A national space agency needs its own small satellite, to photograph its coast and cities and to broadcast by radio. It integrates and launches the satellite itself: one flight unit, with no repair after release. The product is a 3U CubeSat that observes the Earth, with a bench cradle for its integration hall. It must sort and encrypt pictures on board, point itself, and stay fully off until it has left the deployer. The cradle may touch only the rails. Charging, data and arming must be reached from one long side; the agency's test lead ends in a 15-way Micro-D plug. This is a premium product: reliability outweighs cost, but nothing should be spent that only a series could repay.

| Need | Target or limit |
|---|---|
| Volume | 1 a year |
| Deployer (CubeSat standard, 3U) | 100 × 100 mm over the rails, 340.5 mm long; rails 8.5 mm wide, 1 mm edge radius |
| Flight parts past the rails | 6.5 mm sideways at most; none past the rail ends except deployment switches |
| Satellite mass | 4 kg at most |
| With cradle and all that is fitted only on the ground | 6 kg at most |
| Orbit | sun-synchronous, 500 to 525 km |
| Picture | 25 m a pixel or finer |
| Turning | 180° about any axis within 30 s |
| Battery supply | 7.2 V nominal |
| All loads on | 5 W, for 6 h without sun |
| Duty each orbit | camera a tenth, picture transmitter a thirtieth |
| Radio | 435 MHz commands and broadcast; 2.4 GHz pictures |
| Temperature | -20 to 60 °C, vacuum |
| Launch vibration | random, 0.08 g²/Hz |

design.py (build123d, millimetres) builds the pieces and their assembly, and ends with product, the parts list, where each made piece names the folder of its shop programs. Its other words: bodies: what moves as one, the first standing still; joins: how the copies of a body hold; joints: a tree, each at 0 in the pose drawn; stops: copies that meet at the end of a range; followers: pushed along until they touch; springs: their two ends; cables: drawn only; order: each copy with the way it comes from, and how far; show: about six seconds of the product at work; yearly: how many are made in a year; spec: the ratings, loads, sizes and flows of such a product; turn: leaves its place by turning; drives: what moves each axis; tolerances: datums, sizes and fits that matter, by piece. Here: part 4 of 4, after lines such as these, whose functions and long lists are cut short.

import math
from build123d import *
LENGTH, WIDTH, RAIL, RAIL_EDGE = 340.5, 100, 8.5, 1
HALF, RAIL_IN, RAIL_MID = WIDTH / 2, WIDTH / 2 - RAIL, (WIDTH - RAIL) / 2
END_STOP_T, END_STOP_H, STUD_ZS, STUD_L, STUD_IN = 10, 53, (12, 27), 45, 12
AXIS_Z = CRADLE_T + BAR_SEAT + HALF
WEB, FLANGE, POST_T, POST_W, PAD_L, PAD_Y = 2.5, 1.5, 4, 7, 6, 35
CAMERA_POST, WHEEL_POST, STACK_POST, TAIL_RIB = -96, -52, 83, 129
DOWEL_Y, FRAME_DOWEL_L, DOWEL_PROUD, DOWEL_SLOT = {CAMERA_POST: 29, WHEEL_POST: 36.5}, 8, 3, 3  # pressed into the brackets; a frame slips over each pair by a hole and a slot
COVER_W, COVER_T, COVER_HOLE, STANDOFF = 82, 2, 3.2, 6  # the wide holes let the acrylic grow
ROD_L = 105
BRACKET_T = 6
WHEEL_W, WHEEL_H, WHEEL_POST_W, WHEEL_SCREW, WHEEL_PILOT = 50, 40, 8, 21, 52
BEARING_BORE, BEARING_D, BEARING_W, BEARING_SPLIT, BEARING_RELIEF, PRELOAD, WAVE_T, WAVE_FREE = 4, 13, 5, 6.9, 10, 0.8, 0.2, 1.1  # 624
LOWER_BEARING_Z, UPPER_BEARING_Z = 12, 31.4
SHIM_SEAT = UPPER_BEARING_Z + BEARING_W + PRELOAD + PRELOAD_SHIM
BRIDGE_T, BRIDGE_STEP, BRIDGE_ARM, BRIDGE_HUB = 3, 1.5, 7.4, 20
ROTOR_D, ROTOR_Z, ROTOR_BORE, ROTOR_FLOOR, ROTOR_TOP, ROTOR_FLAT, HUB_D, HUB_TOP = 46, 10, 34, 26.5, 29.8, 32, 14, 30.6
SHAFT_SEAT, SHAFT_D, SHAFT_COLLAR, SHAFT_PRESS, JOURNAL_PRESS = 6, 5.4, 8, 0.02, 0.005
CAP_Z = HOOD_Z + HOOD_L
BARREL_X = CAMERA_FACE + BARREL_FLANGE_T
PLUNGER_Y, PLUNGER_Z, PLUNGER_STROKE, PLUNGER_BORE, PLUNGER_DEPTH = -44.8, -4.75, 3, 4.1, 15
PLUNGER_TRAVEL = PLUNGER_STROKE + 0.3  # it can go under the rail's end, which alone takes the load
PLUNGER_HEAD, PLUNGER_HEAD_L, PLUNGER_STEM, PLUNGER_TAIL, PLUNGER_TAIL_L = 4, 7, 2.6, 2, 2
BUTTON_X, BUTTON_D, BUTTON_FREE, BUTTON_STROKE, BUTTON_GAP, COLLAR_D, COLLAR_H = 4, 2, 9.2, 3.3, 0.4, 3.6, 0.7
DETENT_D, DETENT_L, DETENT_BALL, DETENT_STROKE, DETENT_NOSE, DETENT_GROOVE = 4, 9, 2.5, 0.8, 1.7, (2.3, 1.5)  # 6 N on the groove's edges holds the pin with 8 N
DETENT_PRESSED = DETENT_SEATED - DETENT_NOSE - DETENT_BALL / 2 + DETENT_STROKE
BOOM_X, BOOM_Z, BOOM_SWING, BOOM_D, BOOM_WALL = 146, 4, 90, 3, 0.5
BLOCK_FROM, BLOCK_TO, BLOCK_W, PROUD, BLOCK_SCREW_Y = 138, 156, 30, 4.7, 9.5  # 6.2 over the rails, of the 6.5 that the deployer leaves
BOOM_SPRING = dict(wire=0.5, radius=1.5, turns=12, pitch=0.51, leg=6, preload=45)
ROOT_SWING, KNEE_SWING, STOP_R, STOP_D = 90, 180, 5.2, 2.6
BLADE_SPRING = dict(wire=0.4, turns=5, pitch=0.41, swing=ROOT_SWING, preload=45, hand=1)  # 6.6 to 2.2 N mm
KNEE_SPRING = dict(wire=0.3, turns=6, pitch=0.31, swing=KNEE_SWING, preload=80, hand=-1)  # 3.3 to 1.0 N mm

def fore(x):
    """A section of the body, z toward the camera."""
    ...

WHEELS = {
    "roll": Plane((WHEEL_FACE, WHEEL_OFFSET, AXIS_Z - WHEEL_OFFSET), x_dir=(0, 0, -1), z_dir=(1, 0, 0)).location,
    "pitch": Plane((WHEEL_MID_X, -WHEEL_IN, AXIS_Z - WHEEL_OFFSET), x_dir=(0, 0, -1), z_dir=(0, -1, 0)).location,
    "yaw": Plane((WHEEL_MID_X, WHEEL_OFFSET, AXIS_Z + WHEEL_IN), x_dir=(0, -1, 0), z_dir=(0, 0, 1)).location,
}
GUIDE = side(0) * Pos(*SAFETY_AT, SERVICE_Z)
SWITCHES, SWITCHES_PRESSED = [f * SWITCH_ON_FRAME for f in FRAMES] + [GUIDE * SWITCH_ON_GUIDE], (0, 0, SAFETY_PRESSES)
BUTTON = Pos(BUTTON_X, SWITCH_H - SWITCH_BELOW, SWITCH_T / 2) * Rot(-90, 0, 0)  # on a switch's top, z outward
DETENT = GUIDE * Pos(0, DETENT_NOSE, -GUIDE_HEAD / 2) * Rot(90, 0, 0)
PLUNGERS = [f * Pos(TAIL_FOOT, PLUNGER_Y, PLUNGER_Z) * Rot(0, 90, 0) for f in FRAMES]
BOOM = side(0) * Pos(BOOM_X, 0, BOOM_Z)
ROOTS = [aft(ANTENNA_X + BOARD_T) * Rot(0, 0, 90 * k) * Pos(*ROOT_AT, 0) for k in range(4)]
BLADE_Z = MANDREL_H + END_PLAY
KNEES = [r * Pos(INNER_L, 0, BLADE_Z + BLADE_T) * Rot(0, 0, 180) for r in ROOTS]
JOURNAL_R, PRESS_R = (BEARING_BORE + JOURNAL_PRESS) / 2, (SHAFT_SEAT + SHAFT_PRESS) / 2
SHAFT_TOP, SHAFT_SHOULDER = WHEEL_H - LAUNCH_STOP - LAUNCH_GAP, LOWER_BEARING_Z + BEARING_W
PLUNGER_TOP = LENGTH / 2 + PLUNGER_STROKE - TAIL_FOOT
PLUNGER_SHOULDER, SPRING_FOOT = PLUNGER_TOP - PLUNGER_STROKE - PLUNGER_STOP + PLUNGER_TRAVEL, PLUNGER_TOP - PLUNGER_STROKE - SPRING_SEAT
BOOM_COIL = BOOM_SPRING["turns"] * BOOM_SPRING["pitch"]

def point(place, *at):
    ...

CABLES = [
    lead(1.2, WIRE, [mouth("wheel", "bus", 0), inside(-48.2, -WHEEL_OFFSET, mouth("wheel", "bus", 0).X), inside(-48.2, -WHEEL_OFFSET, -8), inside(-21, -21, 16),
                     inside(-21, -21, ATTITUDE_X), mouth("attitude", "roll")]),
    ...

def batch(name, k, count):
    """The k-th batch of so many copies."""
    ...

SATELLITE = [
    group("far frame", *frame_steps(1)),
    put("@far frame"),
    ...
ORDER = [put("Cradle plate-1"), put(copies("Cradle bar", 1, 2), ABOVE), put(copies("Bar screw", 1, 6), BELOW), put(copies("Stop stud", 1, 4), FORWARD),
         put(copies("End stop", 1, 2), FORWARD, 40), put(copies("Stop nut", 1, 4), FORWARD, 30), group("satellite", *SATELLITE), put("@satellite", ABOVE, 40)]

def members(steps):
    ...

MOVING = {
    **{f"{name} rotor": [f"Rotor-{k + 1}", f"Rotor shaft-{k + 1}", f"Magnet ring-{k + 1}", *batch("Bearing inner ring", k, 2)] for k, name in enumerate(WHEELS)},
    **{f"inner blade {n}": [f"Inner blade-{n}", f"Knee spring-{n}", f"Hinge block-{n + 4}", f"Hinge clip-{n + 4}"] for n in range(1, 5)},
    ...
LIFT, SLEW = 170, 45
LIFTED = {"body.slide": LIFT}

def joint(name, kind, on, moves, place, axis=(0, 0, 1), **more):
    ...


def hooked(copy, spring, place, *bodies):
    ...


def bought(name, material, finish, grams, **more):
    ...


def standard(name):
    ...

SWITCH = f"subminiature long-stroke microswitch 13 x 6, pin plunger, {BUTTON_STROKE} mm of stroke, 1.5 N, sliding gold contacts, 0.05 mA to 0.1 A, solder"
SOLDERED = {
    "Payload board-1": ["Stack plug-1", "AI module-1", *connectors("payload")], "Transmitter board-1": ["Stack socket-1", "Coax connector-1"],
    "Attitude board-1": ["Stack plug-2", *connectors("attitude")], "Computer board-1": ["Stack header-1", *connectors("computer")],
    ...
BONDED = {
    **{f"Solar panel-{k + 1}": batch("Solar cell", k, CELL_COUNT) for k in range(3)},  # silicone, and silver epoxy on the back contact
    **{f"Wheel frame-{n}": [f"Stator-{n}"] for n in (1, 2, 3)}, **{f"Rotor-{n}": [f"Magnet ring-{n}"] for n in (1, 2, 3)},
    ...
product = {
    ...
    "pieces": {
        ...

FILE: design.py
        "Switch case": bought(SWITCH, "pbt", "black plastic", 0.45), "Switch button": bought(SWITCH, "acetal (POM)", "white plastic", 0.02),
        "Switch terminals": bought(SWITCH, "brass", "silver-plated", 0.066),
        "Fine sun sensor": bought("two-axis sun sensor 11 x 18 x 4, I2C, 3.3 V", "aluminium", "#a89a92 paint", 2),
        "Coarse sun sensor": bought("photodiode sun sensor 4.5 x 20, I2C, 3.3 V", "FR4", "#8c7a55 paint", 0.3),
        "Magnetometer probe": bought("three-axis magnetometer probe 3.6 x 34, I2C, 3.3 V, wrapped in polyimide", "polyimide", "#e0b010 plastic", 0.8),
        "Patch antenna": bought("S-band patch antenna 50 x 50, 2.4 GHz", "microwave laminate", "#e8e4d8 plastic", 20),
        "Cable bush": bought("silicone feed-through bush 3 x 1.6 x 2", "silicone", "black rubber", 0.02), "Tie eyelet": bought("polished ceramic thread eyelet 3 x 0.8 x 2, flanged", "alumina", "black plastic", 0.06),
        "Standoff": bought("male-female hexagon standoff M2.5 x 6 + 6, 5 across flats, brass", "brass", "nickel", 1.1,
                           threads=[{"male": True, "d": 2.5, "pitch": 0.45, "from": [0, 0, 0], "to": [0, 0, -6]}, {"male": False, "d": 2.5, "pitch": 0.45, "from": [0, 0, STANDOFF], "to": [0, 0, 1.5]}]),
        "Camera dowel": standard("ISO2338 2x10"), "Frame dowel": standard(f"ISO2338 2x{FRAME_DOWEL_L}"), "Boom pin": standard(f"ISO2338 2x{BLOCK_W}"),

        "Plunger clip": standard("DIN6799 1.5"), "Hinge clip": standard("DIN6799 2.3"), "Stack rod": standard(f"ROD M3x{ROD_L}"), "Stack nut": standard("ISO4032 M3"),
        "Stop stud": standard(f"ROD M4x{STUD_L}"), "Stop nut": standard("ISO4032 M4"),
        # Every screw and nut that flies is locked with epoxy, which is not listed as a join
        "Sun sensor nut": standard("ISO4032 M2"), "Rest nut": standard("ISO4032 M2"), "Patch nut": standard("ISO4032 M2.5"), "Launch stop": standard("ISO4026 M3x3"),
        "Bar screw": standard("ISO10642 M4x16"), "Switch screw": standard("ISO4762 M1.6x8"), "Stack screw": standard("ISO4762 M3x25"),
        **{f"{name} screw": standard(size) for size, names in {
            "ISO10642 M2.5x6": ("Rib",), "ISO10642 M2.5x8": ("Bracket", "Bridge"), "ISO10642 M2.5x10": ("Wheel", "Block"),
            "ISO7380 M2.5x5": ("Box", "Service", "End", "Side", "Solar", "Cover"), "ISO7380 M2.5x8": ("Former", "Deck"), "ISO7380 M2.5x10": ("Camera", "Patch"),
            "ISO7045 M2x5": ("Wheel board", "Shield", "Clamp", "Sensor", "Guide", "Socket", "Sun sensor"), "ISO7045 M2x6": ("Rest",)}.items() for name in names},
    },
    "bodies": {"cradle": ["Cradle plate-1"], "satellite": [name for name in members(SATELLITE) if not any(name in some for some in MOVING.values())], **MOVING},
    "joins": [
        *[[board, part, "solder"] for board, parts in SOLDERED.items() for part in parts],
        *[[base, part, "glue"] for base, parts in BONDED.items() for part in parts],
        *[[f"Cell strap-{k + 1}", battery, "weld"] for k in range(4) for battery in batch("Battery cell", k % 2, 2)],  # spot welds
        *[[dowel, bracket, "press"] for k, bracket in enumerate(("Camera bracket-1", "Wheel bracket-1") * 2) for dowel in batch("Frame dowel", k, 2)],  # m6 in H7
        *[[f"Rotor shaft-{n}", f"Rotor-{n}", "press"] for n in (1, 2, 3)],
        *[[f"Rotor shaft-{k + 1}", race, "press"] for k in range(3) for race in batch("Bearing inner ring", k, 2)], ["Air coil-1", "Coil former-1", "linked"],
    ],
    "joints": [
        joint("body", "turn-slide", "cradle", "satellite", Pos(0, 0, AXIS_Z), range={"slide": [0, LIFT], "turn": [-SLEW, SLEW]}, after=LIFTED, loose=True),
        *[joint(f"{name} wheel", "hinge", "satellite", f"{name} rotor", place * Pos(0, 0, ROTOR_FLOOR)) for name, place in WHEELS.items()],
        *[joint(f"antenna {k + 1}", "hinge", "satellite", f"inner blade {k + 1}", root * Pos(0, 0, BLADE_Z), range=[0, ROOT_SWING], after=LIFTED, holds_by="load") for k, root in enumerate(ROOTS)],
        *[joint(f"knee {k + 1}", "hinge", f"inner blade {k + 1}", f"outer blade {k + 1}", knee * Pos(0, 0, BLADE_Z), (0, 0, -1), range=[0, KNEE_SWING],
                after={**LIFTED, f"antenna {k + 1}": ROOT_SWING}, holds_by="load") for k, knee in enumerate(KNEES)],
        joint("boom", "hinge", "satellite", "boom", BOOM, (0, 1, 0), range=[0, BOOM_SWING], holds_by="load"),
        *[joint(f"plunger {k + 1}", "slide", "satellite", f"plunger {k + 1}", place, (0, 0, -1), range=[0, PLUNGER_TRAVEL]) for k, place in enumerate(PLUNGERS)],
        *[joint(f"switch {k + 1}", "slide", "satellite", f"button {k + 1}", place * BUTTON, (0, 0, -1), range=[-pressed, BUTTON_STROKE - pressed])
          for k, (place, pressed) in enumerate(zip(SWITCHES, SWITCHES_PRESSED))],
        joint("safety pin", "slide", "satellite", "safety pin", GUIDE, range=[0, 40], comes_out=True, holds_by=["Detent ball-1", "Safety pin-1"]),
        joint("detent", "slide", "satellite", "detent ball", DETENT, (0, 0, -1), range=[-DETENT_PRESSED, DETENT_STROKE - DETENT_PRESSED]),
        joint("lens cap", "slide", "satellite", "lens cap", fore(BARREL_X - CAP_Z), range=[0, 40], loose=True),
    ],
    "stops": [
        *[{"joint": f"antenna {n}", "at": at, "between": [f"Inner blade-{n}", f"Hinge block-{n}"]} for n in range(1, 5) for at in (0, ROOT_SWING)],
        *[{"joint": f"knee {n}", "at": at, "between": [f"Outer blade-{n}", f"Hinge block-{n + 4}"]} for n in range(1, 5) for at in (0, KNEE_SWING)],
        {"joint": "boom", "at": 0, "between": ["Magnetometer probe-1", "Boom rest-1"]}, {"joint": "boom", "at": BOOM_SWING, "between": ["Boom knuckle-1", "Boom block-1"]},
        *[{"joint": f"plunger {n}", "at": at, "between": [f"{piece}-{n}", f"Side frame-{n}"]} for n in (1, 2) for at, piece in ((0, "Plunger clip"), (PLUNGER_TRAVEL, "Plunger"))],
    ],
    "followers": [*[{"joint": f"switch {k + 1}", "between": [f"Switch button-{k + 1}", piece], "toward": -1} for k, piece in enumerate(("Plunger-1", "Plunger-2", "Safety pin-1"))],
                  {"joint": "detent", "between": ["Detent ball-1", "Safety pin-1"], "toward": -1}],
    "springs": [
        *[{"copy": f"Plunger spring-{k + 1}", "from": ["satellite", list(point(place, 0, 0, SPRING_FOOT))],
           "to": [f"plunger {k + 1}", list(point(place, 0, 0, PLUNGER_TOP - PLUNGER_HEAD_L))]} for k, place in enumerate(PLUNGERS)],
        *[hooked(f"Blade spring-{k + 1}", BLADE_SPRING, root, "satellite", f"inner blade {k + 1}") for k, root in enumerate(ROOTS)],
        *[hooked(f"Knee spring-{k + 1}", KNEE_SPRING, knee, f"inner blade {k + 1}", f"outer blade {k + 1}") for k, knee in enumerate(KNEES)],
        {"copy": "Boom spring-1", "from": ["satellite", list(point(BOOM, BOOM_SPRING["leg"], -BOOM_COIL / 2, -BOOM_SPRING["radius"]))],
         "to": ["boom", list(point(BOOM, -BOOM_SPRING["leg"], BOOM_COIL / 2, -BOOM_SPRING["radius"]))]},
    ],
    # A wheel gives its rated torque up to 4,000 rpm, and half of it at its top speed
    "drives": [{"joint": f"{name} wheel", "by": [f"Stator-{k + 1}", f"Magnet ring-{k + 1}"], "rated": 0.002, "peak": 0.003, "speed": 36000, "brake": False} for k, name in enumerate(WHEELS)],
    "tolerances": {
        # Two webs and a rib, or two posts and a bracket, make the 100 over the rails: 0.06 in all and 0.03 of anodising, of the 0.1 allowed
        "Side frame": {"datums": [[0, RAIL_MID, 0], [0, -HALF, -RAIL / 2], [-LENGTH / 2, RAIL_MID, -RAIL / 2]],
                       "features": [{"at": at, "place": band} for at, band in (([0, RAIL_MID, -WEB], 0.02), ([WHEEL_POST, 0, -POST_T], 0.02), ([CAMERA_POST, 0, -POST_T], 0.02), ([0, HALF, -RAIL / 2], 0.05))]},
        **{name: {"datums": [[WEB - HALF, RAIL_MID, 2]], "features": [{"at": [HALF - WEB, RAIL_MID, 2], "place": 0.02}]} for name in ("Rib", "Tie rib")},
        **{name: {"datums": [[POST_T - HALF, 0, BRACKET_T / 2]], "features": [{"at": [HALF - POST_T, 0, BRACKET_T / 2], "place": 0.02}]} for name in ("Wheel bracket", "Camera bracket")},
        "Rotor shaft": {"features": [*[{"at": [JOURNAL_R, 0, z + BEARING_W / 2], "size": [-0.004, 0.001], "ra": 0.4} for z in (LOWER_BEARING_Z, UPPER_BEARING_Z)],  # k5
                                     {"at": [PRESS_R, 0, ROTOR_TOP], "size": "js5"}, {"at": [SHAFT_D / 2 - 0.3, 0, UPPER_BEARING_Z], "place": 0.02}],
                        "datums": [[SHAFT_D / 2 - 0.3, 0, SHAFT_SHOULDER]]},
        "Rotor": {"features": [{"at": [0, 0, ROTOR_TOP], "d": SHAFT_SEAT, "size": "H6"}]},
        "Wheel frame": {"datums": [[WHEEL_SCREW + 2.5, WHEEL_SCREW, WHEEL_H - BRIDGE_T]],
                        "features": [{"at": [0, 0, LOWER_BEARING_Z + BEARING_W / 2], "d": BEARING_D, "size": "H6"}, {"at": [BEARING_D / 2 - 0.7, 0, LOWER_BEARING_Z], "place": 0.02}]},
        "Wheel bridge": {"datums": [[WHEEL_SCREW + 2.5, WHEEL_SCREW, WHEEL_H - BRIDGE_T]],
                         "features": [{"at": [0, 0, UPPER_BEARING_Z + BEARING_W / 2], "d": BEARING_D, "size": "H6"}, {"at": [BEARING_D / 2 - 0.7, 0, SHIM_SEAT], "place": 0.02}]},
    },
    "cables": CABLES,
    "order": ORDER,
    "show": [
        {"move": {"lens cap": 40, "safety pin": 40, "plunger 1": PLUNGER_STROKE, "plunger 2": PLUNGER_STROKE}, "seconds": 0.8},
        {"move": {"body.slide": LIFT, "plunger 1": 0, "plunger 2": 0}, "seconds": 1.2},
        {"move": {"boom": BOOM_SWING, **{f"antenna {n}": ROOT_SWING for n in range(1, 5)}}, "seconds": 1},
        {"move": {f"knee {n}": KNEE_SWING for n in range(1, 5)}, "seconds": 1},
        {"move": {**{f"{name} wheel": 1440 for name in WHEELS}, "body.turn": -SLEW}, "seconds": 1.5},
        {"move": {**{f"{name} wheel": 0 for name in WHEELS}, "body.turn": SLEW}, "seconds": 1.5},
    ],
    "spec": {"grams": 3200 + 1700 + 200, "volts": 7.2, "watts": 5, "hot": {"Foil heater-1": 30}, "celsius": [-20, 60], "g2_per_hz": 0.08},
}
